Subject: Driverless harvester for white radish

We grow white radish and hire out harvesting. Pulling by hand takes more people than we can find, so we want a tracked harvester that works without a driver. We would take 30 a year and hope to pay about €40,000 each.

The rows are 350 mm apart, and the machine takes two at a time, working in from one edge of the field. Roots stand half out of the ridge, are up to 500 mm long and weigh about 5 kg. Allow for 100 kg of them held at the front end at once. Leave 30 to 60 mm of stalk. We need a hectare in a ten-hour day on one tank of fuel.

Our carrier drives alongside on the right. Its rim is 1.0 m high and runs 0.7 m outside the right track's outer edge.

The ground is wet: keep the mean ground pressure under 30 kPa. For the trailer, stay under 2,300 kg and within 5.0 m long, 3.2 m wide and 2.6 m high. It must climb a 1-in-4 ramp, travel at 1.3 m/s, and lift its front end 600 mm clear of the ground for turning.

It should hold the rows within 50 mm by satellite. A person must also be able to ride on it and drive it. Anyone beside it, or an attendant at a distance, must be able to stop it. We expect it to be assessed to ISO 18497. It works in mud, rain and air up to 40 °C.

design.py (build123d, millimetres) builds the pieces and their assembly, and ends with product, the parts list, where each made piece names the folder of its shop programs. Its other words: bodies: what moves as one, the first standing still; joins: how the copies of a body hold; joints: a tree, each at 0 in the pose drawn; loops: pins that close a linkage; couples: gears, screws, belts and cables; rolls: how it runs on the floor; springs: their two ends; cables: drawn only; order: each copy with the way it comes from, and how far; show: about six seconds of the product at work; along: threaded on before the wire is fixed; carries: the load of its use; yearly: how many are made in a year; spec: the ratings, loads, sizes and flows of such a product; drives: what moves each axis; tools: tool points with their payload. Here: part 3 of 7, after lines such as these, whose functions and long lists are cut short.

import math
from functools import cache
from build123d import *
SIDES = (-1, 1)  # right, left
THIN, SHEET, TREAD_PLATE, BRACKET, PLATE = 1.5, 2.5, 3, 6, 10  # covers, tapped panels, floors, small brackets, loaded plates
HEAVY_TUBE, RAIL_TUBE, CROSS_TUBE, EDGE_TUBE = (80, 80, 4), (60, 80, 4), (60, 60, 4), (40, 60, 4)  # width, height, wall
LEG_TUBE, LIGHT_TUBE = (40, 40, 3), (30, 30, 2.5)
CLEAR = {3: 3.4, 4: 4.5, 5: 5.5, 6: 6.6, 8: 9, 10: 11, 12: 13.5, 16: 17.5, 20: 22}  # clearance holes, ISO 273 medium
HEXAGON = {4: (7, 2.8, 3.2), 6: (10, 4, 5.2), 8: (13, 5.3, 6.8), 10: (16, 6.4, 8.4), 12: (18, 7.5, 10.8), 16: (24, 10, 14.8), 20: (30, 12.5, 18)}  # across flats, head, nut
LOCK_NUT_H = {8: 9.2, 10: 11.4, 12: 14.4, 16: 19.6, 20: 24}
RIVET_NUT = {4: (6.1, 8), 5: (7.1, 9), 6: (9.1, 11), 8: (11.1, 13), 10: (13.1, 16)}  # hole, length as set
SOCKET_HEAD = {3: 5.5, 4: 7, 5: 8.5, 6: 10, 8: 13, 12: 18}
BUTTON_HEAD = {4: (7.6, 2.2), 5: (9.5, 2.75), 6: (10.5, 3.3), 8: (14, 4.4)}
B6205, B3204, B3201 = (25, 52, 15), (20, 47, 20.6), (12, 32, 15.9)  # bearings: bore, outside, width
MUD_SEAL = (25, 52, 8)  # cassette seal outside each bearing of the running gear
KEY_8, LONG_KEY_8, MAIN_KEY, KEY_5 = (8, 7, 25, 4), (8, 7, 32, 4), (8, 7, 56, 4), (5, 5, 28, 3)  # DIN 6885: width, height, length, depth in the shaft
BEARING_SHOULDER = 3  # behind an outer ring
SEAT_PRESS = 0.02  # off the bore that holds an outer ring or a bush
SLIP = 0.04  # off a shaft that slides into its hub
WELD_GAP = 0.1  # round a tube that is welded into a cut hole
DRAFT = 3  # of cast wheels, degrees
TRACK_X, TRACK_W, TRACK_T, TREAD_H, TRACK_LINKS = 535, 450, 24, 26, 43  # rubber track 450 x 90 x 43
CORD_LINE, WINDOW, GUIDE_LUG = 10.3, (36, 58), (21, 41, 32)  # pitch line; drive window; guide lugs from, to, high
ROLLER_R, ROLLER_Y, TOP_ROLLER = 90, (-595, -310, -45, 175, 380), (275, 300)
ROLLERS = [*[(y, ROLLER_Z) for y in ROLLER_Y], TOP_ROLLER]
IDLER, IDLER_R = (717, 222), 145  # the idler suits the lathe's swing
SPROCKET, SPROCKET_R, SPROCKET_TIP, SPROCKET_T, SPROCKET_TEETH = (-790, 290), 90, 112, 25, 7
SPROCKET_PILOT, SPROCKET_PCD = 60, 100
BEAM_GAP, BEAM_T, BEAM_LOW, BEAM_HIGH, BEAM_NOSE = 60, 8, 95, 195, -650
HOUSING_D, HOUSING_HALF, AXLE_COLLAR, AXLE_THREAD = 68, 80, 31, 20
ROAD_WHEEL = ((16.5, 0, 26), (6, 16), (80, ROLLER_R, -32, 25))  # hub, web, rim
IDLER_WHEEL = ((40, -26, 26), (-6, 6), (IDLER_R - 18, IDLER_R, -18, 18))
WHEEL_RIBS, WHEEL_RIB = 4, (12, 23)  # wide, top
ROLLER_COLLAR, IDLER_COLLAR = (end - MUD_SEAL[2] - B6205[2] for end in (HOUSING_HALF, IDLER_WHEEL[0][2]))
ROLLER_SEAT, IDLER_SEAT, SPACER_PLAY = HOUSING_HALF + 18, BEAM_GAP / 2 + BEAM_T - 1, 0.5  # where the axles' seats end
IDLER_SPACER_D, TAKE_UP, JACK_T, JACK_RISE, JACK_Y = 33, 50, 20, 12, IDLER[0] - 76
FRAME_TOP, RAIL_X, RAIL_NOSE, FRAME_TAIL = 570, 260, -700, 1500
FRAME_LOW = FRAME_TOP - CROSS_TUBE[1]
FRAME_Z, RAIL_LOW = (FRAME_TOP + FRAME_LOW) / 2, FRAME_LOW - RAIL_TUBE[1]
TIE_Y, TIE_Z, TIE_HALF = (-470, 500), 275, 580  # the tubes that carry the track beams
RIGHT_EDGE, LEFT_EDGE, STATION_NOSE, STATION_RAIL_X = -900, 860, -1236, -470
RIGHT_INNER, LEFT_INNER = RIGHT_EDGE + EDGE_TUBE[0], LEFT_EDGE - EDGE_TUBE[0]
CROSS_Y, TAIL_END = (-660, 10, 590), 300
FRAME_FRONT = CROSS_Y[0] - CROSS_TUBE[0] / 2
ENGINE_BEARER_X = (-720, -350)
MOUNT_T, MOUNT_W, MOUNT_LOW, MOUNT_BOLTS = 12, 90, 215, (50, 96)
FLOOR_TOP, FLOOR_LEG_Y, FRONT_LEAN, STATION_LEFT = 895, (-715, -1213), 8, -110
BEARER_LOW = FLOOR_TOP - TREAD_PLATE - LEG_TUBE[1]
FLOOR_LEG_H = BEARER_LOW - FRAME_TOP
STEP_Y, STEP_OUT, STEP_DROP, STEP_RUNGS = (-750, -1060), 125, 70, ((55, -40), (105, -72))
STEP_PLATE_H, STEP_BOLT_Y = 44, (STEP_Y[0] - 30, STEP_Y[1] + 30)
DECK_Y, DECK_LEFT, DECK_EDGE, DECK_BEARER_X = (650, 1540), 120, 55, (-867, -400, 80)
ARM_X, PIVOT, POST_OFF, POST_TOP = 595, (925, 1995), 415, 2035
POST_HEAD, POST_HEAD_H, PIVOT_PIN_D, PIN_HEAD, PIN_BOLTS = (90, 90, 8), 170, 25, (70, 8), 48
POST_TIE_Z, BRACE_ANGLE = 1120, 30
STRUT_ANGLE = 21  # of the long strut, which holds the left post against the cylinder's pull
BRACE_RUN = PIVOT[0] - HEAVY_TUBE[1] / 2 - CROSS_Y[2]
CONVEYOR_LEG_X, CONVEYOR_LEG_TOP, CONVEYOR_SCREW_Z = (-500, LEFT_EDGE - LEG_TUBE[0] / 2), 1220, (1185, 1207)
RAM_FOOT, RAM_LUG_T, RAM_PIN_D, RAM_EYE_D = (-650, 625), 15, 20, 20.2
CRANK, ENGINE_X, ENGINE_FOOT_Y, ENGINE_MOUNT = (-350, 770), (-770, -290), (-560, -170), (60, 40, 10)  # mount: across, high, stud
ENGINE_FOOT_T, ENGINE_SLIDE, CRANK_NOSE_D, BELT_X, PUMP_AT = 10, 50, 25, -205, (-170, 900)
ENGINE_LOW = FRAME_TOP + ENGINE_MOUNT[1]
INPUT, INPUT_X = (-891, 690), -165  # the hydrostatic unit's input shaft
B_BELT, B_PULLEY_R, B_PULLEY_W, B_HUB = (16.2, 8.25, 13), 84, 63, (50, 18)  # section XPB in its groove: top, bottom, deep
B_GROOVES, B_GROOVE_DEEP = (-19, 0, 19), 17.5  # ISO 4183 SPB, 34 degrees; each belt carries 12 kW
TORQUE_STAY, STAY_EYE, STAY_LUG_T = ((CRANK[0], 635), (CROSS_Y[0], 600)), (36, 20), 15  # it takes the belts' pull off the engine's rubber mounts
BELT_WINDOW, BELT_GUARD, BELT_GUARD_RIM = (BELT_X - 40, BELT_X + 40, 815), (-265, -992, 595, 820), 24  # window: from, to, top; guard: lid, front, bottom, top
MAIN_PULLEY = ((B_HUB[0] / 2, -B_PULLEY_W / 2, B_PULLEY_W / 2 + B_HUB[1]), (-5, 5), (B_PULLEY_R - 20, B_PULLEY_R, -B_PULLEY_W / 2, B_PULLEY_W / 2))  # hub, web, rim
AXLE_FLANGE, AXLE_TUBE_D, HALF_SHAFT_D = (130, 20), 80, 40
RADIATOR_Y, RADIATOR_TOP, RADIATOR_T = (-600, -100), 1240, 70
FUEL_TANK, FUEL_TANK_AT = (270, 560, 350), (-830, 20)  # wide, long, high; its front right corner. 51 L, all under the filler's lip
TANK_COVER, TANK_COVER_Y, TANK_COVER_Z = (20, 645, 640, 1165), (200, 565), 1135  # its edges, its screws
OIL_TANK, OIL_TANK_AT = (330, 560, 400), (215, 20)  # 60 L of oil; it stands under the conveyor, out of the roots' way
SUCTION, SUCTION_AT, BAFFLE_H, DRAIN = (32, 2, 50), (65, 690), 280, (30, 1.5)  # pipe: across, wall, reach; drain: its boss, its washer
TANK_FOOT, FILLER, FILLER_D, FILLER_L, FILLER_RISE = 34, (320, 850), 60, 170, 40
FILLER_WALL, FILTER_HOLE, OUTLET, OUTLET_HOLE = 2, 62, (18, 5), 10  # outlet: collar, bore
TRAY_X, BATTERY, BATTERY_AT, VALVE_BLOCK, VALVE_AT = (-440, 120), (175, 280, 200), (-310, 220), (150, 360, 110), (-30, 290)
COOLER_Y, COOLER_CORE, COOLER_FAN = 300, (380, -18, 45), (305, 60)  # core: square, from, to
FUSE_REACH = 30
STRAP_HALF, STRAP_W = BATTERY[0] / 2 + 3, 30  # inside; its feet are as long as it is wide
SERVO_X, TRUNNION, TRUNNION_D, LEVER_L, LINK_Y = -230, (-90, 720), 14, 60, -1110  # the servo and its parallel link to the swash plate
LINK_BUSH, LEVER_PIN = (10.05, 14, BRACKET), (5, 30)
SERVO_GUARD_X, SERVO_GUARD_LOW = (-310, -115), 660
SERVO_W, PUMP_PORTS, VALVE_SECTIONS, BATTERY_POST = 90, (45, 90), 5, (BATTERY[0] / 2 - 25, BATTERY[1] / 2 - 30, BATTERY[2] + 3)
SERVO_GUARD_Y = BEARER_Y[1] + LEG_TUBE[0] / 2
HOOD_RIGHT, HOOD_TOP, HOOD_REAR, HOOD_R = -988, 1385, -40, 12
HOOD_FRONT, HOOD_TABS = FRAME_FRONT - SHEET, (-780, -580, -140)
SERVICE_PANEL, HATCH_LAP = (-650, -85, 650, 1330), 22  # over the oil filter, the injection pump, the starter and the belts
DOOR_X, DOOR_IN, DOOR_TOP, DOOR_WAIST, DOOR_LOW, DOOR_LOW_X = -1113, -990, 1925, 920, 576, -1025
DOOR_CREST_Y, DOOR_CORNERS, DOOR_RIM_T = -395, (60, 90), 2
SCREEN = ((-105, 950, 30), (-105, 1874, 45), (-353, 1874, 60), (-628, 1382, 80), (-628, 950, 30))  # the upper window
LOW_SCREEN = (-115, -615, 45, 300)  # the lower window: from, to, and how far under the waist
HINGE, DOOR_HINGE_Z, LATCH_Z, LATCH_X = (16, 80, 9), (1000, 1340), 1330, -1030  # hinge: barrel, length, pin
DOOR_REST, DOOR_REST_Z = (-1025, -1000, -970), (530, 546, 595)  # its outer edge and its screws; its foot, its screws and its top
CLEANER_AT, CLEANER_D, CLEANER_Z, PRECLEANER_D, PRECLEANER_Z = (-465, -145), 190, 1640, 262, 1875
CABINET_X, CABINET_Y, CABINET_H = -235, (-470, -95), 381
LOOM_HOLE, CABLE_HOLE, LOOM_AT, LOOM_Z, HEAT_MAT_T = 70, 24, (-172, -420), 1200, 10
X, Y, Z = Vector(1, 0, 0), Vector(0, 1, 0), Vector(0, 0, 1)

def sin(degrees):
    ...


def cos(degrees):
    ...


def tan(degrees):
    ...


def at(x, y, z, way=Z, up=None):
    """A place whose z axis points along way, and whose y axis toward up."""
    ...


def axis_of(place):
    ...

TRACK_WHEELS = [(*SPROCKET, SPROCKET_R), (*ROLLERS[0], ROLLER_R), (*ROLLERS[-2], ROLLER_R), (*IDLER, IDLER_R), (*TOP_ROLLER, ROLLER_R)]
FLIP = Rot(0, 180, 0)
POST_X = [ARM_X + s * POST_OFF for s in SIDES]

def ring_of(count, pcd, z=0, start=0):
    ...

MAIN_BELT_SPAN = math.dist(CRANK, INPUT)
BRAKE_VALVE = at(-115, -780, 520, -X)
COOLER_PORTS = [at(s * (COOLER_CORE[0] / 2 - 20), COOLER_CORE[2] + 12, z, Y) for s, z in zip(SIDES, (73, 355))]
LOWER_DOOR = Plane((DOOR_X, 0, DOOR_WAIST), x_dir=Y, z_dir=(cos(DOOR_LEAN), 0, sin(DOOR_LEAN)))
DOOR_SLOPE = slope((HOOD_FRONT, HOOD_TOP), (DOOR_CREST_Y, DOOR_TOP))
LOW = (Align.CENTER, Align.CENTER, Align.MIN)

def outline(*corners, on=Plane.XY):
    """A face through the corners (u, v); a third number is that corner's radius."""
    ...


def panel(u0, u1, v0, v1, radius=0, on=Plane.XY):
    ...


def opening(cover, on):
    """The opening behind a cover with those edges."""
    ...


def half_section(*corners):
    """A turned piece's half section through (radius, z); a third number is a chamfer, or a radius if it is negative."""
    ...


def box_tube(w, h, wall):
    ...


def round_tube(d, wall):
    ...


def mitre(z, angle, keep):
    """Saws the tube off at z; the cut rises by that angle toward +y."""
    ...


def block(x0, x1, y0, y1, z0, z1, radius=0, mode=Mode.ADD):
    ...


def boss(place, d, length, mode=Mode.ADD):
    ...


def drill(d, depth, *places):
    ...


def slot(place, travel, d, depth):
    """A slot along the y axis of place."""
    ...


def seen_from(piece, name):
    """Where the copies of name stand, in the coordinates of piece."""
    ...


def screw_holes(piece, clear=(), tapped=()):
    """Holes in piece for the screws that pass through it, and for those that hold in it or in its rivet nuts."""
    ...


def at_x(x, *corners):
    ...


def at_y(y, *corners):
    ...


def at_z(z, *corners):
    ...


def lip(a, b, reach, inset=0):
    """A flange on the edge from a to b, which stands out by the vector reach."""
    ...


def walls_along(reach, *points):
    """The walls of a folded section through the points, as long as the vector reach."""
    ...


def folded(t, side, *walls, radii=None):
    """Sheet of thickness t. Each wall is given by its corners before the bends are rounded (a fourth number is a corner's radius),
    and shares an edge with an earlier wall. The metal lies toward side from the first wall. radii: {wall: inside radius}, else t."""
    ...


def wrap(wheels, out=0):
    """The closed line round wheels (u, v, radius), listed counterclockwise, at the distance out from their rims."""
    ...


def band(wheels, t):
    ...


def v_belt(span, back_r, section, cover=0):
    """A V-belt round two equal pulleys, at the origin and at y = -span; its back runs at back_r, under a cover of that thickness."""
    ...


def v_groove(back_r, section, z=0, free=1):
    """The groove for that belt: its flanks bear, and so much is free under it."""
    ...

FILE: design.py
def cast_wheel(hub, web, rim, stock=0):
    """Half section of a cast wheel, without its bore. hub: radius, from, to; web: from, to; rim: inner and outer radius, from, to. stock lies on the turned faces."""
    (hub_r, hub_0, hub_1), (inner, outer, rim_0, rim_1), lean = hub, rim, tan(DRAFT)
    faces = []
    for way, hub_z, web_z, rim_z in ((-1, hub_0, web[0], rim_0), (1, hub_1, web[1], rim_1)):
        rise, depth = abs(hub_z - web_z), abs(rim_z - web_z)
        faces.append([(0, hub_z + way * stock), (hub_r - stock * lean, hub_z + way * stock), (hub_r + rise * lean, web_z, -3), (inner - depth * lean, web_z, -3), (inner + stock * lean, rim_z + way * stock), (outer + stock, rim_z + way * stock)])
    parting = [(outer + stock + (rim_1 - rim_0) * lean / 2, sum(web) / 2)] if stock else []
    return half_section(*faces[0], *parting, *faces[1][::-1])


def hub_bore(d, z0, z1):
    revolve(half_section((0, z0), (d / 2 + 0.5, z0), (d / 2, z0 + 0.5), (d / 2, z1 - 0.5), (d / 2 + 0.5, z1), (0, z1)), Axis.Z, mode=Mode.SUBTRACT)


def hub_keyway(bore, key, z0, z1):
    block(0, bore / 2 + key[1] - key[3] + 0.3, -key[0] / 2, key[0] / 2, z0, z1, mode=Mode.SUBTRACT)


def key_seats(piece, name, key):
    """Pockets in a shaft for the keys that stand in it."""
    bounds = BuildPart._get_context().part.bounding_box()
    for place in seen_from(piece, name):
        if math.hypot(place.position.X, place.position.Y) < 15 and bounds.min.Z < place.position.Z < bounds.max.Z:
            with BuildSketch(Plane(place)) as seat:
                SlotOverall(key[2] + 0.2, key[0])
            extrude(seat.sketch, key[1], axis_of(place), mode=Mode.SUBTRACT)


@cache
def make_screw(standard, d, length):
    with BuildPart() as screw:
        revolve(half_section((0, 0), (d / 2, 0), (d / 2, -length, min(0.6, 0.12 * d)), (0, -length)), Axis.Z)
        top, key = 0, d / 2
        if standard == "ISO4017":
            with BuildSketch():
                RegularPolygon(HEXAGON[d][0] / 2, 6, major_radius=False)
            extrude(amount=HEXAGON[d][1])
            return screw.part
        if standard == "ISO4762":
            top, key = d, 0.8 * d
            Cylinder(SOCKET_HEAD[d] / 2, top, align=LOW)
        elif standard == "ISO7380":
            across, top = BUTTON_HEAD[d]
            revolve(half_section((0, 0), (across / 2, 0), (across / 2, 0.2 * top), (0.4 * across, 0.65 * top), (0.25 * across, top), (0, top)), Axis.Z)
        with BuildSketch(Plane.XY.offset(top)):
            RegularPolygon(key / 2, 6, major_radius=False)
        extrude(amount=-d / 3, mode=Mode.SUBTRACT)
    return screw.part


@cache
def make_nut(d):
    flats, _, high = HEXAGON[d]
    with BuildPart() as nut:
        with BuildSketch():
            RegularPolygon(flats / 2, 6, major_radius=False)
            Circle(d / 2, mode=Mode.SUBTRACT)
        extrude(amount=high)
    return nut.part


@cache
def make_rivet_nut(d):
    hole, length = RIVET_NUT[d]
    with BuildPart() as nut:  # without its small head and the bulge that setting raises behind the wall
        revolve(half_section((d / 2 + 0.2, 0), (hole / 2, 0), (hole / 2, -length, 0.3), (d / 2, -length), (d / 2, d + 1 - length), (d / 2 + 0.2, d + 1 - length)), Axis.Z)
    return nut.part


@cache
def make_lock_nut(d):
    flats, _, high = HEXAGON[d]
    with BuildPart() as nut:
        add(make_nut(d))
        with Locations((0, 0, high)):
            Cone(0.47 * flats, 0.4 * flats, LOCK_NUT_H[d] - high, align=LOW)
        Cylinder(d / 2, LOCK_NUT_H[d], align=LOW, mode=Mode.SUBTRACT)
    return nut.part


@cache
def make_ring(bore, outside, width):
    with BuildPart() as ring:
        extrude(round_tube(outside, (outside - bore) / 2), width)
    return ring.part


def seat_of(bearing):
    return (bearing[1] - SEAT_PRESS) / 2


def shoulder_of(bearing):
    return bearing[1] / 2 - BEARING_SHOULDER


def race(bearing):
    return bearing[0] + 0.32 * (bearing[1] - bearing[0])


@cache
def make_inner_ring(bearing):
    bore, _, width = bearing
    with BuildPart() as ring:
        revolve(half_section((bore / 2, 0, 0.5), (race(bearing) / 2, 0), (race(bearing) / 2, width), (bore / 2, width, 0.5)), Axis.Z)
    return ring.part


@cache
def make_outer_ring(bearing):
    _, outside, width = bearing
    inner, seal = race(bearing) / 2 + 0.05, 0.42 * outside
    with BuildPart() as ring:
        revolve(half_section((inner, 0.5), (seal, 0.5), (seal, 0), (outside / 2, 0, 0.3), (outside / 2, width, 0.3), (seal, width), (seal, width - 0.5), (inner, width - 0.5)), Axis.Z)
    return ring.part


@cache
def make_seal_case():
    _, outside, width = MUD_SEAL
    lips = race(MUD_SEAL) / 2 + 0.05
    with BuildPart() as case:  # without the lips that run on its sleeve
        revolve(half_section((lips, 0.5), (outside / 2 - 3, 0.5), (outside / 2 - 3, 0), (outside / 2, 0, 0.3), (outside / 2, width - 0.5), (lips, width - 0.5)), Axis.Z)
    return case.part


def insert_section(unit, bore, play):
    """The turning part of a flange bearing unit: its inner ring, and the race that the housing shuts in."""
    ring, crown, low, high = unit[0] / 2 + 4.35 + play, unit[0] / 2 + 10 + play, 9 - play, 21 + play
    start = 0 if play else 2
    return half_section((bore, start), (ring, start), (ring, low), (crown, low), (crown, high), (ring, high), (ring, unit[7]), (bore, unit[7]))


def flange_face(unit):
    length, width, bolts = unit[1:4]
    ear = (length - bolts) / 2
    return Face(wrap([(0, -bolts / 2, ear), (0, 0, width / 2), (0, bolts / 2, ear), (0, 0, width / 2)]))


@cache
def make_flange_housing(unit):
    _, _, width, bolts, hole, flange, high, _ = unit
    with BuildPart() as housing:
        extrude(flange_face(unit), flange, Z)
        with Locations((0, 0, flange)):
            Cone(width / 2 - 2, 0.45 * width, high - flange, align=LOW)
        boss(at(width / 2 - 6, 0, (flange + high) / 2, X), 6, 12)  # grease nipple
        revolve(insert_section(unit, 0, 0.05), Axis.Z, mode=Mode.SUBTRACT)
        drill(hole, flange, *[Pos(0, s * bolts / 2, flange) for s in SIDES])
    return housing.part


@cache
def make_flange_insert(unit):
    with BuildPart() as ring:
        revolve(insert_section(unit, unit[0] / 2, 0), Axis.Z)
    return ring.part


@cache
def make_key(key):
    with BuildPart() as part:
        with BuildSketch():
            SlotOverall(key[2], key[0])
        extrude(amount=key[1])
        chamfer(part.faces().sort_by(Axis.Z)[0].edges() + part.faces().sort_by(Axis.Z)[-1].edges(), 0.3)
    return part.part


# Main frame: sawn tube, MIG welded


@cache
def make_main_rail():
    with BuildPart() as rail:
        extrude(box_tube(*RAIL_TUBE), FRAME_TAIL - RAIL_NOSE)
    return rail.part


@cache
def make_frame_leg():
    with BuildPart() as leg:
        extrude(box_tube(*RAIL_TUBE), RAIL_LOW - TIE_Z - HEAVY_TUBE[1] / 2)
    return leg.part


@cache
def make_track_tie():
    with BuildPart() as tie:
        extrude(box_tube(*HEAVY_TUBE), TIE_HALF, both=True)
    return tie.part


@cache
def make_track_beam_plate():
    front, rear, top = TIE_Y[0], TIE_Y[1], TIE_Z + 58
    with BuildPart() as plate:
        with BuildSketch():
            add(outline((BEAM_NOSE, BEAM_LOW, 20), (rear, BEAM_LOW, 100), (IDLER[0] + 60, IDLER[1] - 45, 8), (IDLER[0] + 60, IDLER[1] + 45, 8), (rear + 60, top, 30), (TOP_ROLLER[0] + 60, top, 60),
                        (TOP_ROLLER[0], TOP_ROLLER[1] + 56, 40), (TOP_ROLLER[0] - 70, top - 15, 40), (TOP_ROLLER[0] - 110, BEAM_HIGH, 30), (front + 100, BEAM_HIGH, 30), (front + 62, top, 15), (front - 62, top, 15),
                        (front - 100, BEAM_HIGH, 30), (BEAM_NOSE, BEAM_HIGH, 20)))
            with Locations(*ROLLERS):
                Circle(HOUSING_D / 2 + WELD_GAP, mode=Mode.SUBTRACT)
            with Locations(*[(y, TIE_Z) for y in TIE_Y]):
                RectangleRounded(HEAVY_TUBE[0] + 2 * WELD_GAP, HEAVY_TUBE[1] + 2 * WELD_GAP, 2 * HEAVY_TUBE[2], mode=Mode.SUBTRACT)
            with Locations((IDLER[0] + 30, IDLER[1])):
                SlotCenterToCenter(120, B6205[0] + 0.5, mode=Mode.SUBTRACT)  # the idler slides here to tension the track
        extrude(amount=BEAM_T)
    return plate.part


@cache
def make_roller_housing():
    seat, floor, r = seat_of(B6205), ROLLER_COLLAR, HOUSING_D / 2
    with BuildPart() as housing:
        revolve(half_section((shoulder_of(B6205), -floor), (seat, -floor), (seat, -HOUSING_HALF, 0.5), (r, -HOUSING_HALF, 1), (r, HOUSING_HALF, 1), (seat, HOUSING_HALF, 0.5), (seat, floor), (shoulder_of(B6205), floor)), Axis.Z)
    return housing.part


@cache
def make_jack_lug():
    with BuildPart() as lug:
        extrude(outline((-22, 0), (22, 0), (16, 28, 4), (-16, 28, 4)), JACK_T)
        screw_holes("Jack lug", tapped=["Track jack screw"])
    return lug.part


@cache
def make_cross_member():
    with BuildPart() as member:
        extrude(box_tube(*CROSS_TUBE), LEFT_INNER - RIGHT_INNER)
        screw_holes("Cross member", tapped=["Hood screw", "Fuel tank screw", "Oil tank screw", "Tray screw", "Ramp foot screw"])
    return member.part


@cache
def make_post_beam():
    with BuildPart() as beam:
        extrude(box_tube(*RAIL_TUBE), POST_X[1] + HEAVY_TUBE[0] - RIGHT_INNER)
    return beam.part


@cache
def make_tail_member():
    with BuildPart() as member:
        extrude(box_tube(*CROSS_TUBE), TAIL_END - RIGHT_INNER)
        screw_holes("Tail member", tapped=["Sensor plate screw"])
    return member.part


@cache
def make_right_edge_rail():
    with BuildPart() as rail:
        extrude(box_tube(*EDGE_TUBE), FRAME_TAIL - STATION_NOSE)
        screw_holes("Right edge rail", clear=["Step screw"], tapped=["Radiator screw"])
    return rail.part


@cache
def make_left_edge_rail():
    with BuildPart() as rail:
        extrude(box_tube(*EDGE_TUBE), PIVOT[0] - RAIL_TUBE[1] / 2 - FRAME_FRONT)
        screw_holes("Left edge rail", tapped=["Cooler screw"])
    return rail.part


@cache
def make_station_rail():
    with BuildPart() as rail:
        extrude(box_tube(*EDGE_TUBE), FRAME_FRONT - STATION_NOSE)
    return rail.part


@cache
def make_nose_member():
    with BuildPart() as member:
        extrude(box_tube(*EDGE_TUBE), STATION_RAIL_X - EDGE_TUBE[0] / 2 - RIGHT_INNER)
    return member.part


@cache
def make_engine_bearer():
    with BuildPart() as bearer:
        extrude(box_tube(*CROSS_TUBE), CROSS_Y[1] - CROSS_Y[0] - CROSS_TUBE[0])
        drill(RIVET_NUT[ENGINE_MOUNT[2]][0], 12, *seen_from("Engine bearer", "Engine mount"))
    return bearer.part


@cache
def make_axle_mount():
    with BuildPart() as mount:
        extrude(panel(-MOUNT_W / 2, MOUNT_W / 2, MOUNT_LOW - SPROCKET[1], FRAME_LOW - SPROCKET[1], 8), MOUNT_T)
        screw_holes("Axle mount", clear=["Transaxle screw"])
    return mount.part


@cache
def make_axle_strut():
    with BuildPart() as strut:
        extrude(box_tube(*LEG_TUBE), TIE_Y[0] - HEAVY_TUBE[0] / 2 - RAIL_NOSE)
    return strut.part


@cache
def make_door_post():
    with BuildPart() as post:
        extrude(box_tube(*LEG_TUBE), DOOR_HINGE_Z[1] - FRAME_TOP)
    return post.part


@cache
def make_door_outrigger():
    with BuildPart() as outrigger:
        extrude(box_tube(*LIGHT_TUBE), RIGHT_EDGE - DOOR_X - HINGE[0] / 4)
    return outrigger.part


@cache
def make_door_rest_arm():
    with BuildPart() as arm:
        extrude(box_tube(*LIGHT_TUBE), RIGHT_EDGE - DOOR_REST[0])
        screw_holes("Door rest arm", tapped=["Door guide screw"])
    return arm.part


@cache
def make_door_guide():
    (out, _, inner), (low, _, top) = DOOR_REST, DOOR_REST_Z
    with BuildPart() as guide:
        extrude(outline((out, low, 4), (inner + 40, low, 4), (inner + 40, low + 25, 4), (out + 25, top, 10), (out, top, 8)), TREAD_PLATE)
        screw_holes("Door guide", clear=["Door guide screw"])
    return guide.part


@cache
def make_rear_floor_leg():
    with BuildPart() as leg:
        extrude(box_tube(*LEG_TUBE), FLOOR_LEG_H)
        screw_holes("Rear floor leg", tapped=["Step panel screw"])
    return leg.part


@cache
def make_front_floor_leg():
    length = FLOOR_LEG_H / cos(FRONT_LEAN)
    with BuildPart() as leg:
        extrude(Plane.XY.offset(-20) * box_tube(*LEG_TUBE), length + 40)
        mitre(0, -FRONT_LEAN, Keep.TOP)
        mitre(length, -FRONT_LEAN, Keep.BOTTOM)
        screw_holes("Front floor leg", tapped=["Step panel screw", "Nose panel screw"])
    return leg.part


@cache
def make_floor_bearer():
    with BuildPart() as bearer:
        extrude(box_tube(*LEG_TUBE), STATION_LEFT - RIGHT_EDGE - 5)
        screw_holes("Floor bearer", tapped=["Floor screw", "Servo guard screw", "Sensor plate screw"])
    return bearer.part


@cache
def make_step_plate():
    with BuildPart() as plate:
        extrude(panel(STEP_Y[1], STEP_Y[0], -STEP_PLATE_H / 2, STEP_PLATE_H / 2), PLATE)
        screw_holes("Step plate", clear=["Step screw"])
    return plate.part


@cache
def make_step_cheek():
    with BuildPart() as cheek:
        extrude(outline((0, 22), (0, -22), (35, -62, 10), (STEP_OUT, -STEP_DROP - 32, 8), (STEP_OUT, -STEP_DROP + 20, 8), (30, 22, 15)), BRACKET)
    return cheek.part


@cache
def make_step_rung():
    with BuildPart() as rung:
        extrude(box_tube(*LIGHT_TUBE), STEP_Y[0] - STEP_Y[1])
    return rung.part


@cache
def make_tie_down_eye():
    with BuildPart() as eye:
        with BuildSketch():
            add(outline((-28, 0), (-28, -75, 27), (28, -75, 27), (28, 0)))
            with Locations((0, -38)):
                SlotOverall(52, 34, rotation=90, mode=Mode.SUBTRACT)
        extrude(amount=PLATE)
    return eye.part


@cache
def make_deck_bearer():
    with BuildPart() as bearer:
        extrude(box_tube(*CROSS_TUBE), FRAME_TAIL - DECK_Y[0])
        screw_holes("Deck bearer", tapped=["Deck screw"])
    return bearer.part


@cache
def make_deck_sill():
    with BuildPart() as sill:
        extrude(box_tube(*CROSS_TUBE), FRAME_TAIL - CROSS_Y[1] - CROSS_TUBE[0] / 2)
        screw_holes("Deck sill", tapped=["Deck screw"])
    return sill.part


@cache
def make_arm_post():
    with BuildPart() as post:
        extrude(box_tube(*HEAVY_TUBE), POST_TOP - POST_HEAD_H - FRAME_TOP)
        screw_holes("Arm post", tapped=["Chute screw"])
    return post.part


@cache
def make_post_head():
    with BuildPart() as head:
        extrude(box_tube(*POST_HEAD), POST_HEAD_H)
        drill(PIVOT_PIN_D, POST_HEAD[0], seen_from("Post head", "Pivot pin")[0])
        screw_holes("Post head", tapped=["Pivot pin screw"])
    return head.part


@cache
def make_post_tie():
    with BuildPart() as tie:
        extrude(box_tube(*CROSS_TUBE), 2 * POST_OFF - HEAVY_TUBE[0])
    return tie.part


@cache
def make_post_brace():
    length = BRACE_RUN / sin(BRACE_ANGLE)
    with BuildPart() as brace:
        extrude(Plane.XY.offset(-50) * box_tube(*LEG_TUBE), length + 100)
        mitre(0, BRACE_ANGLE, Keep.TOP)
        mitre(length, BRACE_ANGLE - 90, Keep.BOTTOM)
    return brace.part


@cache
def make_post_strut():
    with BuildPart() as strut:
        extrude(Plane.XY.offset(-20) * box_tube(*LEG_TUBE), round((POST_TIE_Z - FRAME_Z) / sin(STRUT_ANGLE)) + 20)
        mitre(0, -STRUT_ANGLE, Keep.TOP)
    return strut.part


@cache
def make_conveyor_leg():
    with BuildPart() as leg:
        extrude(box_tube(*LEG_TUBE), CONVEYOR_LEG_TOP - FRAME_TOP)
        screw_holes("Conveyor leg", clear=["Conveyor screw"])
        drill(13, LEG_TUBE[2], *[p * Pos(0, 0, LEG_TUBE[1] - LEG_TUBE[2]) for p in seen_from("Conveyor leg", "Conveyor screw")[:2]])  # the screws' heads go in here
    return leg.part

@cache
def make_cylinder_foot_lug():
    front, low = FRAME_FRONT - RAM_FOOT[0], FRAME_TOP - RAM_FOOT[1]
    with BuildPart() as lug:
        with BuildSketch():
            add(outline((front + 8, low), (front + 52, low), (front + 62, 22, 18), (-22, 22, 18)))
            Circle(RAM_EYE_D / 2, mode=Mode.SUBTRACT)
        extrude(amount=RAM_LUG_T)
    return lug.part


@cache
def make_deck():
    w, d = DECK_LEFT - RIGHT_EDGE, DECK_Y[1] - DECK_Y[0]
    with BuildPart() as deck:
        add(folded(TREAD_PLATE, -Z, at_z(0, (-2, 0), (w, 0), (w, d), (-2, d)), lip((-2, 0, 0), (-2, d - 4, 0), -Z * DECK_EDGE), lip((-2, d, 0), (w, d, 0), -Z * DECK_EDGE, 4), lip((w, 0, 0), (w, d - 4, 0), -Z * DECK_EDGE)))
        screw_holes("Deck", clear=["Deck screw"])
    return deck.part


# Running gear


def axle_section(collar, seat, end):
    """An axle with a collar between two bearings of size 205, and a thread at each end."""
    half = [(AXLE_COLLAR / 2, collar), (B6205[0] / 2, collar), (B6205[0] / 2, seat, 0.5), (AXLE_THREAD / 2, seat), (AXLE_THREAD / 2, end, 1.5), (0, end)]
    return half_section(*half, *[(c[0], -c[1], *c[2:]) for c in half[::-1]])


@cache
def make_roller_axle():
    with BuildPart() as axle:
        revolve(axle_section(ROLLER_COLLAR, ROLLER_SEAT, HOUSING_HALF + 52), Axis.Z)
    return axle.part


@cache
def make_idler_axle():
    with BuildPart() as axle:
        revolve(axle_section(IDLER_COLLAR, IDLER_SEAT, 85), Axis.Z)
    return axle.part


def plain_road_wheel():
    with BuildPart() as wheel:
        revolve(cast_wheel(*ROAD_WHEEL), Axis.Z)
        hub_bore(B6205[0], *ROAD_WHEEL[0][1:])
    return wheel.part


def road_wheel_ribs():
    ((hub_r, *_), web, (rim_r, *_)), (wide, top) = ROAD_WHEEL, WHEEL_RIB
    with BuildPart() as ribs:
        with BuildSketch(Plane.XY.offset(web[1] - 1)):
            with PolarLocations((hub_r + rim_r) / 2, WHEEL_RIBS, 45):
                Rectangle(rim_r - hub_r + 5, wide)
        extrude(amount=top - web[1] + 1, taper=DRAFT)
    return ribs.part


@cache
def make_road_wheel():
    with BuildPart() as wheel:
        add(plain_road_wheel())
        add(road_wheel_ribs())
    return wheel.part


@cache
def make_idler_wheel():
    end, floor, seat = IDLER_WHEEL[0][2], IDLER_COLLAR, seat_of(B6205)
    with BuildPart() as wheel:
        revolve(cast_wheel(*IDLER_WHEEL), Axis.Z)
        revolve(half_section((0, -end), (seat + 0.5, -end), (seat, 0.5 - end), (seat, -floor), (shoulder_of(B6205), -floor), (shoulder_of(B6205), floor), (seat, floor), (seat, end - 0.5), (seat + 0.5, end), (0, end)), Axis.Z, mode=Mode.SUBTRACT)
    return wheel.part


@cache
def make_idler_spacer():
    with BuildPart() as spacer:
        extrude(round_tube(IDLER_SPACER_D, (IDLER_SPACER_D - B6205[0] - SPACER_PLAY) / 2), BEAM_GAP / 2 - IDLER_WHEEL[0][2])
    return spacer.part


@cache
def make_take_up_block():
    with BuildPart() as part:
        with BuildSketch():
            RectangleRounded(TAKE_UP, TAKE_UP, 4)
            Circle(AXLE_THREAD / 2 + 0.25, mode=Mode.SUBTRACT)
        extrude(amount=JACK_T)
    return part.part


@cache
def make_sprocket():
    with BuildPart() as sprocket:
        with BuildSketch():
            Circle(SPROCKET_TIP)
            with PolarLocations(0, SPROCKET_TEETH):
                add(outline((SPROCKET_R, -23, 8), (SPROCKET_TIP + 8, -42), (SPROCKET_TIP + 8, 42), (SPROCKET_R, 23, 8)), mode=Mode.SUBTRACT)  # a seat for each of the track's cores
            Circle(SPROCKET_PILOT / 2 + 0.2, mode=Mode.SUBTRACT)
        extrude(amount=SPROCKET_T)
        drill(CLEAR[12], SPROCKET_T, *ring_of(6, SPROCKET_PCD, SPROCKET_T))
    return sprocket.part


@cache
def make_track():
    line = wrap(TRACK_WHEELS, CORD_LINE)
    start = line.param_at_point((SPROCKET[0] - SPROCKET_R - CORD_LINE, SPROCKET[1], 0))

    def links(shift):
        spots = [(start + (k + shift) / TRACK_LINKS) % 1 for k in range(TRACK_LINKS)]
        return [Plane(line @ u, x_dir=line % u, z_dir=Z).location * Pos(0, CORD_LINE) for u in spots]

    with BuildPart() as track:
        with BuildSketch():
            add(band(TRACK_WHEELS, TRACK_T))
            with Locations(*links(0)):
                add(outline((-21, 6 - TRACK_T), (-11, -TRACK_T - TREAD_H), (11, -TRACK_T - TREAD_H), (21, 6 - TRACK_T)))  # tread bars
        extrude(amount=TRACK_W / 2, both=True)
        for z in (-GUIDE_LUG[1], GUIDE_LUG[0]):
            with BuildSketch(Plane.XY.offset(z)):
                with Locations(*links(0)):
                    add(outline((-16, -4), (16, -4), (8, GUIDE_LUG[2]), (-8, GUIDE_LUG[2])))  # guide lugs
            extrude(amount=GUIDE_LUG[1] - GUIDE_LUG[0])
        with BuildSketch():
            with Locations(*links(0.5)):
                add(outline((3 - WINDOW[1] / 2, 8), (-WINDOW[1] / 2, -TRACK_T - 1), (WINDOW[1] / 2, -TRACK_T - 1), (WINDOW[1] / 2 - 3, 8)))  # windows for the sprocket's teeth
        extrude(amount=WINDOW[0] / 2, both=True, mode=Mode.SUBTRACT)
    return track.part


# Engine and transmission


@cache
def make_transaxle_case():
    up = lambda y, z: (y - SPROCKET[0], z - SPROCKET[1])
    inner = TRACK_X - SPROCKET_T / 2 - AXLE_FLANGE[1] - 2
    with BuildPart() as case:
        extrude(Plane.YZ * Face(wrap([(0, 0, 115), (-25, 230, 110), (*up(*INPUT), 85), (-110, 150, 90)])), 70, both=True)
        fillet(case.edges().filter_by(lambda e: abs(e.center().X) > 69), 14)
        extrude(Plane.YZ * Face(wrap([(0, 0, 125), (-25, 230, 120), (*up(*INPUT), 95), (-110, 150, 100)])), 8, both=True)  # the flange between the halves
        y, z = up(*INPUT)
        block(INPUT_X, -60, y - 90, y + 80, z - 85, z + 85, 15)  # hydrostatic unit
        boss(at(TRUNNION[0], y - 80, TRUNNION[1] - SPROCKET[1], -Y), 44, 100)
        boss(at(-110, -110, 190, X), 90, 220)  # steering clutches and brakes
        boss(Pos(0, -SPROCKET[0], -SPROCKET[1]) * BRAKE_VALVE * FLIP, 40, 55)  # without current it drains the brakes and opens the bypass
        boss(at(-inner, 0, 0, X), AXLE_TUBE_D, 2 * inner)
        for s in SIDES:
            with Locations(at(s * 70, 0, 0, X * s)):
                Cone(85, AXLE_TUBE_D / 2, 110, align=LOW)
            block(s * RAIL_X - MOUNT_W / 2, s * RAIL_X + MOUNT_W / 2, 0, RAIL_NOSE - MOUNT_T - SPROCKET[0], -66, 66)
            drill(HALF_SHAFT_D + 0.1, 400, at(s * inner, 0, 0, X * s))
        drill(CRANK_NOSE_D + 0.1, 61, at(INPUT_X, y, z, -X))
        drill(TRUNNION_D + 0.1, 61, at(TRUNNION[0], y - 180, TRUNNION[1] - SPROCKET[1], -Y))
        screw_holes("Transaxle case", tapped=["Transaxle screw", "Belt guard screw"])
    return case.part


@cache
def make_half_shaft():
    face = -SPROCKET_T / 2
    back = face - AXLE_FLANGE[1]
    with BuildPart() as shaft:
        revolve(half_section((0, back - 400), (HALF_SHAFT_D / 2, back - 400), (HALF_SHAFT_D / 2, back), (AXLE_FLANGE[0] / 2, back), (AXLE_FLANGE[0] / 2, face), (SPROCKET_PILOT / 2, face), (SPROCKET_PILOT / 2, 10, 1), (0, 10)), Axis.Z)
        screw_holes("Transaxle half shaft", tapped=["Sprocket screw"])
    return shaft.part


@cache
def make_input_shaft():
    with BuildPart() as shaft:
        boss(Pos(0, 0, -60), CRANK_NOSE_D - SLIP, 60 + INPUT_X - BELT_X + B_PULLEY_W / 2 + B_HUB[1])
        key_seats("Transaxle input shaft", "Main pulley key", MAIN_KEY)
    return shaft.part


def lever_pin_hole():
    drill(LEVER_PIN[0], 40, at(20, 0, PLATE / 2, X))


@cache
def make_trunnion():
    with BuildPart() as shaft:
        boss(Pos(0, 0, LINK_Y - INPUT[0] + 120), TRUNNION_D, INPUT[0] - 120 - LINK_Y + PLATE)
        lever_pin_hole()
    return shaft.part


@cache
def make_engine_mount():
    across, high, stud = ENGINE_MOUNT
    with BuildPart() as mount:
        Cylinder(across / 2, high, align=LOW)
        boss(Pos(0, 0, -25), stud, high + 50)
    return mount.part


@cache
def make_engine_block():
    x0, x1 = ENGINE_X
    low, pump = ENGINE_LOW - CRANK[1], (PUMP_AT[0] - CRANK[0], PUMP_AT[1] - CRANK[1])
    with BuildPart() as engine:
        extrude(outline((-95, -175, 20), (95, -175, 20), (135, -60), (135, 60), (95, 130), (95, 330), (-95, 330), (-95, 130), (-135, 60), (-135, -60), on=Plane.YZ.offset(x0 + 20)), x1 - x0 - 20, X)  # sump and block
        block(x0 + 30, x1 - 20, -105, 105, 330, 400, 12)  # head
        block(x0 + 45, x1 - 35, -70, 70, 400, 455, 25)  # rocker cover
        boss(at(x1 - 40, 0, 0, X), 310, 40)  # flywheel housing
        boss(at(x1 - 40, *pump, X), 135, 40)  # pump drive
        boss(at(x1 - 210, -165, 50, X), 90, 190)  # starter
        boss(at(x0 + 25, -160, 220, X), 135, 140)  # alternator
        boss(at(x0 + 70, 165, 350, X), 130, 330)  # silencer
        with BuildLine():  # the lagged tail pipe ends between the tracks
            pipe = FilletPolyline((x0 + 150, 165, 350), *at_y(255, (x0 + 150, 350), (x0 + 150, -165), (x1 + 120, -165), (x1 + 120, -390)), radius=40)
        with BuildSketch(Plane(pipe @ 0, z_dir=pipe % 0)):
            Circle(21)
        sweep()
        block(x0 + 130, x1 - 130, -160, -90, 300, 370, 15)  # inlet manifold
        block(x0 + 200, x1 - 120, -175, -90, 120, 240, 10)  # injection pump with stop solenoid
        boss(at(x0 + 250, 120, 60, Y), 80, 90)  # oil filter
        boss(at(x0 + 20, 0, 190, -X), 90, 45)  # water pump and fan
        for place in ring_of(6, 220):
            with Locations(at(x0 - 17, 0, 190, X) * place):
                Box(150, 70, 4)
        for x in ENGINE_BEARER_X:
            block(x - 30, x + 30, ENGINE_FOOT_Y[0] - CRANK[0] - 45, ENGINE_FOOT_Y[1] - CRANK[0] + 45, low, low + ENGINE_FOOT_T, 10)
        with BuildSketch(Plane.XY.offset(low)):
            with Locations(*[(x, y - CRANK[0]) for x in ENGINE_BEARER_X for y in ENGINE_FOOT_Y]):
                SlotCenterToCenter(ENGINE_SLIDE, CLEAR[10], rotation=90)  # the torque stay slides the engine, to fit and to tension the main belts
        extrude(amount=ENGINE_FOOT_T, mode=Mode.SUBTRACT)
        drill(60.1, 301, at(x1, 0, 0, X))
        screw_holes("Engine block", tapped=["Pump screw", "Torque stay screw"])
    return engine.part


@cache
def make_crankshaft():
    with BuildPart() as crank:
        boss(Pos(0, 0, ENGINE_X[1] - 300), 60, 300 + BELT_X - B_PULLEY_W / 2 - B_HUB[1] - ENGINE_X[1])
        boss(Pos(0, 0, ENGINE_X[1] + 3), 220, 30)  # flywheel
        boss(Pos(0, 0, ENGINE_X[1]), CRANK_NOSE_D - SLIP, BELT_X + B_PULLEY_W / 2 - ENGINE_X[1])
        key_seats("Engine crankshaft", "Main pulley key", MAIN_KEY)
    return crank.part


@cache
def make_main_pulley():
    hub_r, low, high = MAIN_PULLEY[0]
    with BuildPart() as pulley:
        revolve(cast_wheel(*MAIN_PULLEY), Axis.Z)
        for z in B_GROOVES:
            v_groove(B_PULLEY_R, B_BELT, z, B_GROOVE_DEEP - B_BELT[2])
        hub_bore(CRANK_NOSE_D, low, high)
        hub_keyway(CRANK_NOSE_D, MAIN_KEY, low, high)
        drill(8, hub_r, at(0, hub_r + 3, high - B_HUB[1] / 2, Y))
    return pulley.part


@cache
def make_main_belt():
    return v_belt(MAIN_BELT_SPAN, B_PULLEY_R, B_BELT)


@cache
def make_torque_stay():
    (eye, wide), span = STAY_EYE, math.dist(*TORQUE_STAY)
    with BuildPart() as stay:
        boss(at(0, 0, wide / 2, Y), 16, span)
        with BuildSketch(Plane(at(0, span / 2, wide / 2, Y))):
            RegularPolygon(wide / 2 - 0.5, 6, major_radius=False)
        extrude(amount=span / 4, both=True)  # sleeve and lock nuts
        for y in (0, span):
            boss(Pos(0, y, 0), eye, wide)
            drill(12.2, wide, Pos(0, y, wide))
    return stay.part


@cache
def make_torque_stay_lug():
    foot = FRAME_TOP - TORQUE_STAY[1][1]
    with BuildPart() as lug:
        extrude(outline((-22, foot), (22, foot), (18, 18, 12), (-18, 18, 12)), STAY_LUG_T, -Z)
        screw_holes("Torque stay lug", tapped=["Torque stay screw"])
    return lug.part


@cache
def make_belt_guard():
    lid, front, low, top = BELT_GUARD
    section = at_y(front, (lid, low - BELT_GUARD_RIM), (lid, low), (INPUT_X - THIN, low), (INPUT_X - THIN, top), (lid, top), (lid, top + BELT_GUARD_RIM))
    with BuildPart() as guard:
        add(folded(THIN, X, *walls_along(Y * (HOOD_FRONT - 2 - front), *section)))
        drill(CRANK_NOSE_D + 5, THIN, at(INPUT_X, *INPUT, X))
        screw_holes("Belt guard", clear=["Belt guard screw"], tapped=["Belt lid screw"])
    return guard.part


@cache
def make_belt_guard_lid():
    lid, front, low, top = BELT_GUARD
    with BuildPart() as part:
        add(folded(THIN, -X, *walls_along(Z * (top - low + 2 * BELT_GUARD_RIM), *at_z(low - BELT_GUARD_RIM, (lid, HOOD_FRONT - 2), (lid, front - 2), (INPUT_X, front - 2)))))
        screw_holes("Belt guard lid", clear=["Belt lid screw"])
    return part.part


@cache
def make_gear_pump():
    with BuildPart() as pump:
        extrude(Face(wrap([(0, -53, 13), (0, 0, 41), (0, 53, 13), (0, 0, 41)])), 12, Z)
        block(-42, 42, -38, 38, 12, 115, 18)
        for z, d in zip(PUMP_PORTS, (32, 46)):
            boss(at(38, 0, z, X), d, 12)  # pressure port G1/2, suction port G1
        screw_holes("Gear pump", clear=["Pump screw"])
    return pump.part


@cache
def make_radiator():
    (y0, y1), top = RADIATOR_Y, RADIATOR_TOP - FRAME_TOP
    with BuildPart() as radiator:
        block(0, EDGE_TUBE[0], y0 - 35, y1 + 35, 0, 4, 5)
        for z0, z1 in ((4, 60), (top - 60, top)):
            block(-10, RADIATOR_T - 10, y0, y1, z0, z1, 12)
        block(0, RADIATOR_T - 20, y0 + 5, y1 - 5, 60, top - 60)
        with Locations(*[(-2, y0 + 25 + 25 * k, top / 2) for k in range(19)]):
            Box(4, 8, top - 120)  # tubes
        extrude(Plane(at(RADIATOR_T - 20, CRANK[0], CRANK[1] + 190 - FRAME_TOP, X)) * round_tube(410, 3), 40)  # shroud
        boss(Pos(25, y1 - 80, top), 50, 22)
        screw_holes("Radiator", clear=["Radiator screw"])
    return radiator.part


# Tanks: two angles between two ends, seam welded


def tank_wall(tank, right):
    w, length, h = tank
    points = [(0, 0, SHEET), (0, 0, h), (w - SHEET, 0, h)] if right else [(SHEET, 0, SHEET), (w, 0, SHEET), (w, 0, h)]
    return folded(SHEET, X if right else Z, *walls_along(Y * length, *points))


def tank_end(tank):
    w, h = tank[0] / 2, tank[2]
    return folded(SHEET, -Y, at_y(0, (-w, 0), (w, 0), (w, h), (-w, h)), lip((-w, 0, 0), (w, 0, 0), -Y * TANK_FOOT))


@cache
def make_fuel_tank_right_wall():
    with BuildPart() as wall:
        add(tank_wall(FUEL_TANK, True))
        drill(FILLER_D - 8, SHEET, at(0, FILLER[0] - FUEL_TANK_AT[1], FILLER[1] - FRAME_TOP, -X))
        drill(OUTLET_HOLE, SHEET, seen_from("Fuel tank right wall", "Fuel outlet")[1])
    return wall.part


@cache
def make_fuel_tank_left_wall():
    with BuildPart() as wall:
        add(tank_wall(FUEL_TANK, False))
        drill(OUTLET_HOLE, SHEET, seen_from("Fuel tank left wall", "Fuel outlet")[0])
    return wall.part


@cache
def make_fuel_tank_end():
    with BuildPart() as end:
        add(tank_end(FUEL_TANK))
        screw_holes("Fuel tank end", clear=["Fuel tank screw"])
    return end.part


@cache
def make_tank_cover_post():
    with BuildPart() as post:
        extrude(box_tube(*LIGHT_TUBE), TANK_COVER[3] - FRAME_TOP - FUEL_TANK[2])
        screw_holes("Tank cover post", tapped=["Tank cover screw"])
    return post.part


@cache
def make_tank_cover():
    with BuildPart() as cover:
        extrude(panel(*TANK_COVER, 6), THIN)
        slot(Pos(*FILLER, THIN), 30, FILLER_D + 24, THIN)
        screw_holes("Tank cover", clear=["Tank cover screw"])
    return cover.part


@cache
def make_filler_neck():
    with BuildPart() as neck:
        extrude(Plane.XY.offset(-50) * round_tube(FILLER_D, FILLER_WALL), FILLER_L + 50)
        mitre(0, FILLER_RISE, Keep.TOP)
    return neck.part


@cache
def make_fuel_outlet():
    collar, bore, spigot = OUTLET[0] / 2, OUTLET[1] / 2, OUTLET_HOLE / 2 - WELD_GAP
    with BuildPart() as outlet:
        revolve(half_section((bore, -4), (spigot, -4, 0.5), (spigot, 0), (collar, 0), (collar, 6, 1), (4, 6), (4, 24, 0.8), (bore, 24)), Axis.Z)
    return outlet.part


@cache
def make_filler_cap():
    r = FILLER_D / 2
    with BuildPart() as cap:
        revolve(half_section((0, 0), (r - 0.4, 0), (r - 0.4, -22), (r + 7, -22), (r + 7, 12, -5), (0, 12)), Axis.Z)
    return cap.part


@cache
def make_oil_tank_right_wall():
    with BuildPart() as wall:
        add(tank_wall(OIL_TANK, True))
        drill(FILTER_HOLE, SHEET, *seen_from("Oil tank right wall", "Filter ring"))
        drill(SUCTION[0] + 2 * WELD_GAP, SHEET, *seen_from("Oil tank right wall", "Suction pipe"))
    return wall.part


@cache
def make_oil_tank_left_wall():
    with BuildPart() as wall:
        add(tank_wall(OIL_TANK, False))
        drill(CLEAR[12], SHEET, *seen_from("Oil tank left wall", "Drain boss"))
    return wall.part


@cache
def make_oil_tank_end():
    with BuildPart() as end:
        add(tank_end(OIL_TANK))
        screw_holes("Oil tank end", clear=["Oil tank screw"])
    return end.part


@cache
def make_oil_tank_baffle():
    half, gap = OIL_TANK[0] / 2 - SHEET, 60
    with BuildPart() as baffle:  # the oil passes its lower corners, from the return side to the suction side
        extrude(outline((gap - half, 0), (half - gap, 0), (half, gap), (half, BAFFLE_H), (-half, BAFFLE_H), (-half, gap)), SHEET)
    return baffle.part


@cache
def make_suction_pipe():
    with BuildPart() as pipe:
        extrude(round_tube(*SUCTION[:2]), SUCTION[2], both=True)
    return pipe.part


@cache
def make_drain_boss():
    with BuildPart() as part:
        Cylinder(DRAIN[0] / 2, PLATE, align=LOW)
        screw_holes("Drain boss", tapped=["Drain plug"])
    return part.part


@cache
def make_filter_ring():
    with BuildPart() as ring:
        extrude(Face(wrap([(0, -45, 14), (0, 0, 46), (0, 45, 14), (0, 0, 46)])), PLATE, Z)
        drill(FILTER_HOLE, PLATE, Pos(0, 0, PLATE))
        screw_holes("Filter ring", tapped=["Filter screw"])
    return ring.part


@cache
def make_tank_breather():
    with BuildPart() as breather:
        revolve(half_section((3.8, 0), (7, 0), (7, 12), (12, 14), (12, 32, -3), (0, 32), (0, 20), (3.8, 20)), Axis.Z)
    return breather.part


@cache
def make_oil_cooler():
    w, back, front = COOLER_CORE
    with BuildPart() as cooler:
        block(-w / 2 - 42, w / 2 + 42, back, -back, 0, 4, 6)
        block(-w / 2, w / 2, back, front, 4, w + 4, 4)
        with Locations(*[(20 * k, back, w / 2 + 4) for k in range(-8, 9)]):
            Box(13, 8, w - 80, mode=Mode.SUBTRACT)  # the fins between its tubes
        boss(at(0, front, w / 2 + 4, Y), *COOLER_FAN)
        for port in COOLER_PORTS:
            boss(port * FLIP, 32, 12)  # ports G1/2
        screw_holes("Oil cooler", clear=["Cooler screw"])
    return cooler.part


@cache
def make_return_filter():
    with BuildPart() as body:
        extrude(Face(wrap([(0, -45, 10), (0, 0, 40), (0, 45, 10), (0, 0, 40)])), 8, Z)
        boss(Pos(0, 0, -140), 60, 140)
        boss(Pos(0, 0, 8), 70, 50)
        boss(at(0, 0, 32, X), 32, 48)  # port G1/2
        screw_holes("Return filter", clear=["Filter screw"])
    return body.part


@cache
def make_equipment_tray():
    y0, y1 = CROSS_Y[1] - 3, CROSS_Y[2] + 3
    with BuildPart() as tray:
        add(folded(TREAD_PLATE, Z, lip((TRAY_X[0], y0, 0), (TRAY_X[1], y0, 0), Y * (y1 - y0)), *[lip((x, y0, 0), (x, y1, 0), Z * 25) for x in TRAY_X]))
        screw_holes("Equipment tray", clear=["Tray screw"], tapped=["Valve block screw", "Distributor screw", "Stop receiver screw"])
    return tray.part


@cache
def make_battery():
    w, length, h = BATTERY
    with BuildPart() as battery:
        block(-w / 2, w / 2, -length / 2, length / 2, 0, h - 15, 6)
        block(-w / 2 + 6, w / 2 - 50, -length / 2, length / 2, h - 15, h, 6)
        for s in SIDES:
            boss(Pos(BATTERY_POST[0], s * BATTERY_POST[1], h - 15), 18, 18)  # posts
    return battery.part


@cache
def make_battery_fuse():
    with BuildPart() as fuse:
        extrude(Face(wrap([(0, 0, 14), (FUSE_REACH, 0, 10)])), 12, -Z)
        drill(18, 12, Pos())
    return fuse.part


@cache
def make_battery_frame():
    with BuildPart() as part:
        with BuildSketch():
            RectangleRounded(BATTERY[0] + 66, BATTERY[1] + 30, 10)
            RectangleRounded(BATTERY[0] + 1, BATTERY[1] + 1, 4, mode=Mode.SUBTRACT)
        extrude(amount=BRACKET)
        screw_holes("Battery frame", tapped=["Battery strap screw"])
    return part.part


@cache
def make_battery_strap():
    w, h = STRAP_HALF, BATTERY[2]
    with BuildPart() as strap:
        add(folded(SHEET, Z, *walls_along(Y * STRAP_W, *[(x, -STRAP_W / 2, z) for x, z in ((-w - STRAP_W, BRACKET), (-w, BRACKET), (-w, h), (w, h), (w, BRACKET), (w + STRAP_W, BRACKET))])))
        screw_holes("Battery strap", clear=["Battery strap screw"])
    return strap.part


@cache
def make_valve_block():
    w, length, h = VALVE_BLOCK
    with BuildPart() as valves:
        block(-w / 2, w / 2, -length / 2 - 24, length / 2 + 24, 0, 10, 6)
        block(-w / 2, w / 2, -length / 2, length / 2, 10, h, 4)
        for k in range(VALVE_SECTIONS):
            y = (k - 2) * length / VALVE_SECTIONS
            boss(at(-w / 2, y, h - 40, -X), 45, 65)  # coil
            for s in SIDES:
                boss(Pos(s * 30, y, h), 26, 14)  # ports G3/8
        boss(at(w / 2, -2 * length / VALVE_SECTIONS, h - 40, X), 45, 65)  # the lift's second coil
        boss(Pos(0, -2 * length / VALVE_SECTIONS, h), 24, 45)  # the lift's own relief valve, between its ports
        for s in SIDES:
            boss(at(s * 30, -length / 2, h - 40, -Y), 32, 12)  # pump and tank ports G1/2
            boss(at(w / 2, s * 18, h - 40, X), 22, 12)  # steering ports G1/4
        screw_holes("Valve block", clear=["Valve block screw"])
    return valves.part


# Speed servo and its link to the swash plate


@cache
def make_servo_guard():
    (x0, x1), top = SERVO_GUARD_X, BEARER_LOW + LEG_TUBE[1] - 4
    with BuildPart() as guard:
        add(folded(TREAD_PLATE, Y, at_y(0, (x0, SERVO_GUARD_LOW), (x1, SERVO_GUARD_LOW), (x1, top), (x0, top)), lip((x0, 0, SERVO_GUARD_LOW), (x0, 0, top), Y * 70), lip((x0 + 4, 0, SERVO_GUARD_LOW), (x1, 0, SERVO_GUARD_LOW), Y * 70)))
        screw_holes("Servo guard", clear=["Servo guard screw", "Servo screw"])
    return guard.part


@cache
def make_servo_case():
    half, length = SERVO_W / 2, LINK_Y - PLATE - 22 - SERVO_GUARD_Y - TREAD_PLATE
    with BuildPart() as case:
        block(-half, half, -half, half, 0, length, 10)
        drill(TRUNNION_D + 0.1, 41, Pos(0, 0, length))
        screw_holes("Lever servo case", tapped=["Servo screw"])
    return case.part


@cache
def make_servo_shaft():
    with BuildPart() as shaft:
        Cylinder(TRUNNION_D / 2, PLATE + 22 + 40, align=LOW)
        lever_pin_hole()
    return shaft.part


@cache
def make_speed_lever():
    with BuildPart() as lever:
        extrude(Face(wrap([(0, 0, 16), (0, LEVER_L, 11)])), PLATE, Z)
        drill(TRUNNION_D, PLATE, Pos(0, 0, PLATE))
        drill(8, PLATE, Pos(0, LEVER_L, PLATE))
        lever_pin_hole()
    return lever.part


@cache
def make_speed_link():
    span = TRUNNION[0] - SERVO_X
    with BuildPart() as link:
        with BuildSketch():
            with Locations((span / 2, 0)):
                SlotCenterToCenter(span, 28)
            with Locations((0, 0), (span, 0)):
                Circle(seat_of(LINK_BUSH), mode=Mode.SUBTRACT)
        extrude(amount=BRACKET)
    return link.part


@cache
def make_link_pin():
    neck = BRACKET + 0.4
    with BuildPart() as pin:
        revolve(half_section((0, -PLATE), (4, -PLATE, 0.8), (4, 0), (5, 0), (5, neck), (8, neck), (8, neck + 7, 0.5), (0, neck + 7)), Axis.Z)
        with BuildSketch(Plane.XY.offset(neck + 7)):
            RegularPolygon(2.5, 6, major_radius=False)
        extrude(amount=-3.5, mode=Mode.SUBTRACT)
    return pin.part


# Engine hood and door: laser cut, folded, stitch welded


@cache
def make_hood_front():
    x0, x1 = HOOD_RIGHT, STATION_LEFT
    tabs = [c for x in HOOD_TABS for c in ((x - 20, FRAME_TOP + 2), (x - 20, FRAME_LOW + 10), (x + 20, FRAME_LOW + 10), (x + 20, FRAME_TOP + 2))]
    with BuildPart() as hood:
        add(folded(SHEET, Y, at_y(HOOD_FRONT, (x0, FRAME_TOP + 2), *tabs, (x1, FRAME_TOP + 2), (x1, HOOD_TOP), (x0, HOOD_TOP)),
                   lip((x0, HOOD_FRONT, HOOD_TOP), (x1, HOOD_FRONT, HOOD_TOP), Y * (HOOD_REAR - HOOD_FRONT)), radii={1: HOOD_R}))
        extrude(panel(*BELT_WINDOW[:2], FRAME_LOW, BELT_WINDOW[2], 10, Plane.XZ.offset(-HOOD_FRONT)), SHEET, Y, mode=Mode.SUBTRACT)  # open below: the hood is lowered over the main belts
        drill(74, SHEET, Pos(*CLEANER_AT, HOOD_TOP))  # air pipe
        drill(LOOM_HOLE, SHEET, Pos(*LOOM_AT, HOOD_TOP), at(LOOM_AT[0], HOOD_FRONT, LOOM_Z, -Y))
        screw_holes("Hood front", clear=["Hood screw"], tapped=["Seat screw", "Air cleaner screw", "Cabinet screw", "Display bracket screw", "Latch screw"])
    return hood.part


@cache
def make_hood_back():
    x0, x1, top, y = HOOD_RIGHT, STATION_LEFT, HOOD_TOP - SHEET, HOOD_REAR
    with BuildPart() as back:
        add(folded(THIN, -Y, at_y(y, (x0, FRAME_TOP + THIN), (x1, FRAME_TOP + THIN), (x1, top), (x0, top)),
                   at_x(x1, (y, FRAME_TOP + 40), (FRAME_FRONT, FRAME_TOP + 40), (FRAME_FRONT, top - HOOD_R - 3), (FRAME_FRONT + HOOD_R + 3, top), (y, top)),
                   lip((-475, y, FRAME_TOP + THIN), (-150, y, FRAME_TOP + THIN), Y * 45)))
        extrude(opening(SERVICE_PANEL, Plane.YZ.offset(x1)), THIN, -X, mode=Mode.SUBTRACT)
        extrude(panel(-330, -130, FRAME_TOP + 90, 1010, 20, Plane.XZ.offset(-y)), THIN, -Y, mode=Mode.SUBTRACT)  # for hoses and cables
        screw_holes("Hood back", clear=["Hood screw"], tapped=["Service panel screw"])
    return back.part


@cache
def make_service_panel():
    with BuildPart() as part:
        with BuildSketch():
            add(panel(*SERVICE_PANEL, 10))
            with Locations((sum(SERVICE_PANEL[:2]) / 2, SERVICE_PANEL[3] - 220)):
                with GridLocations(22, 180, 22, 2):
                    SlotOverall(165, 12, rotation=90, mode=Mode.SUBTRACT)  # the cooling air leaves here
        extrude(amount=THIN)
        screw_holes("Service panel", clear=["Service panel screw"])
    return part.part


@cache
def make_heat_mat():
    with BuildPart() as mat:
        block(CABINET_X - 20, STATION_LEFT - 4, CABINET_Y[0] - 20, CABINET_Y[1] + 20, -HEAT_MAT_T, 0, 5)
        drill(LOOM_HOLE + 6, HEAT_MAT_T, Pos(*LOOM_AT))
        drill(16, 2 * HEAT_MAT_T, *seen_from("Heat mat", "Cabinet screw"))
    return mat.part


@cache
def make_hood_rib():
    with BuildPart() as rib:
        extrude(box_tube(*LIGHT_TUBE), HOOD_REAR - THIN - FRAME_FRONT - HOOD_R - 1)
    return rib.part


def door_top(inset, low):
    """The door's outline down to the height low, that far inside its rim."""
    along = inset * tan((90 - DOOR_SLOPE) / 2)
    return [(HOOD_REAR - inset, low), (HOOD_REAR - inset, DOOR_TOP - inset, DOOR_CORNERS[0] + DOOR_RIM_T - inset), (DOOR_CREST_Y + inset * tan(DOOR_SLOPE / 2), DOOR_TOP - inset, DOOR_CORNERS[1] + DOOR_RIM_T - inset),
            (HOOD_FRONT + inset, HOOD_TOP - along), (HOOD_FRONT + inset, low)]


def low_screen(lap=0):
    y0, y1, top, low = LOW_SCREEN
    return panel(y1 - lap, y0 + lap, -low - lap, -top + lap, 25 + lap)


@cache
def make_door_skin():
    edge = [(y, DOOR_WAIST) for y in (HOOD_REAR - DOOR_RIM_T, HOOD_FRONT + DOOR_RIM_T)]
    with BuildPart() as skin:
        add(folded(THIN, X, at_x(DOOR_X, *door_top(DOOR_RIM_T, DOOR_WAIST)), lip(*at_x(DOOR_X, *edge), Vector(DOOR_LOW_X - DOOR_X, 0, DOOR_LOW - DOOR_WAIST))))
        extrude(outline(*SCREEN, on=Plane.YZ.offset(DOOR_X)), THIN, X, mode=Mode.SUBTRACT)
        extrude(LOWER_DOOR * low_screen(), THIN, LOWER_DOOR.z_dir, mode=Mode.SUBTRACT)
    return skin.part


def rim_wall(y, top):
    return at_y(y, (DOOR_IN, top), (DOOR_X, top), (DOOR_X, DOOR_WAIST), (DOOR_LOW_X, DOOR_LOW), (DOOR_IN, DOOR_LOW))


def rim_strip(*points):
    return walls_along(X * (DOOR_IN - DOOR_X), *at_x(DOOR_X, *points))


@cache
def make_door_rear_rim():
    with BuildPart() as rim:
        add(folded(DOOR_RIM_T, -Y, rim_wall(HOOD_REAR, DOOR_TOP), *rim_strip((HOOD_REAR, DOOR_TOP), (DOOR_CREST_Y / 2, DOOR_TOP)), radii={1: DOOR_CORNERS[0]}))
    return rim.part


@cache
def make_door_front_rim():
    with BuildPart() as rim:
        add(folded(DOOR_RIM_T, Y, rim_wall(HOOD_FRONT, HOOD_TOP), *rim_strip((HOOD_FRONT, HOOD_TOP), (DOOR_CREST_Y, DOOR_TOP), (DOOR_CREST_Y / 2, DOOR_TOP)), radii={2: DOOR_CORNERS[1]}))
        screw_holes("Door front rim", tapped=["Latch screw"])
    return rim.part


@cache
def make_door_sill():
    with BuildPart() as sill:
        block(DOOR_LOW_X, DOOR_IN, HOOD_FRONT, HOOD_REAR, DOOR_LOW - THIN, DOOR_LOW)
    return sill.part


def inner_window(lap=0):
    low = HOOD_TOP + 60 - lap
    return outline((SCREEN[0][0] + lap, low, 20), (SCREEN[1][0] + lap, SCREEN[1][1] + lap, 45), (SCREEN[2][0] - lap / 2, SCREEN[2][1] + lap, 60), (SCREEN[3][0] + 35 - 1.7 * lap, low, 20))


@cache
def make_door_inner_frame():
    with BuildPart() as part:
        with BuildSketch():
            add(outline(*door_top(DOOR_RIM_T, HOOD_TOP - 20)))
            add(inner_window(), mode=Mode.SUBTRACT)
        extrude(amount=THIN)
    return part.part
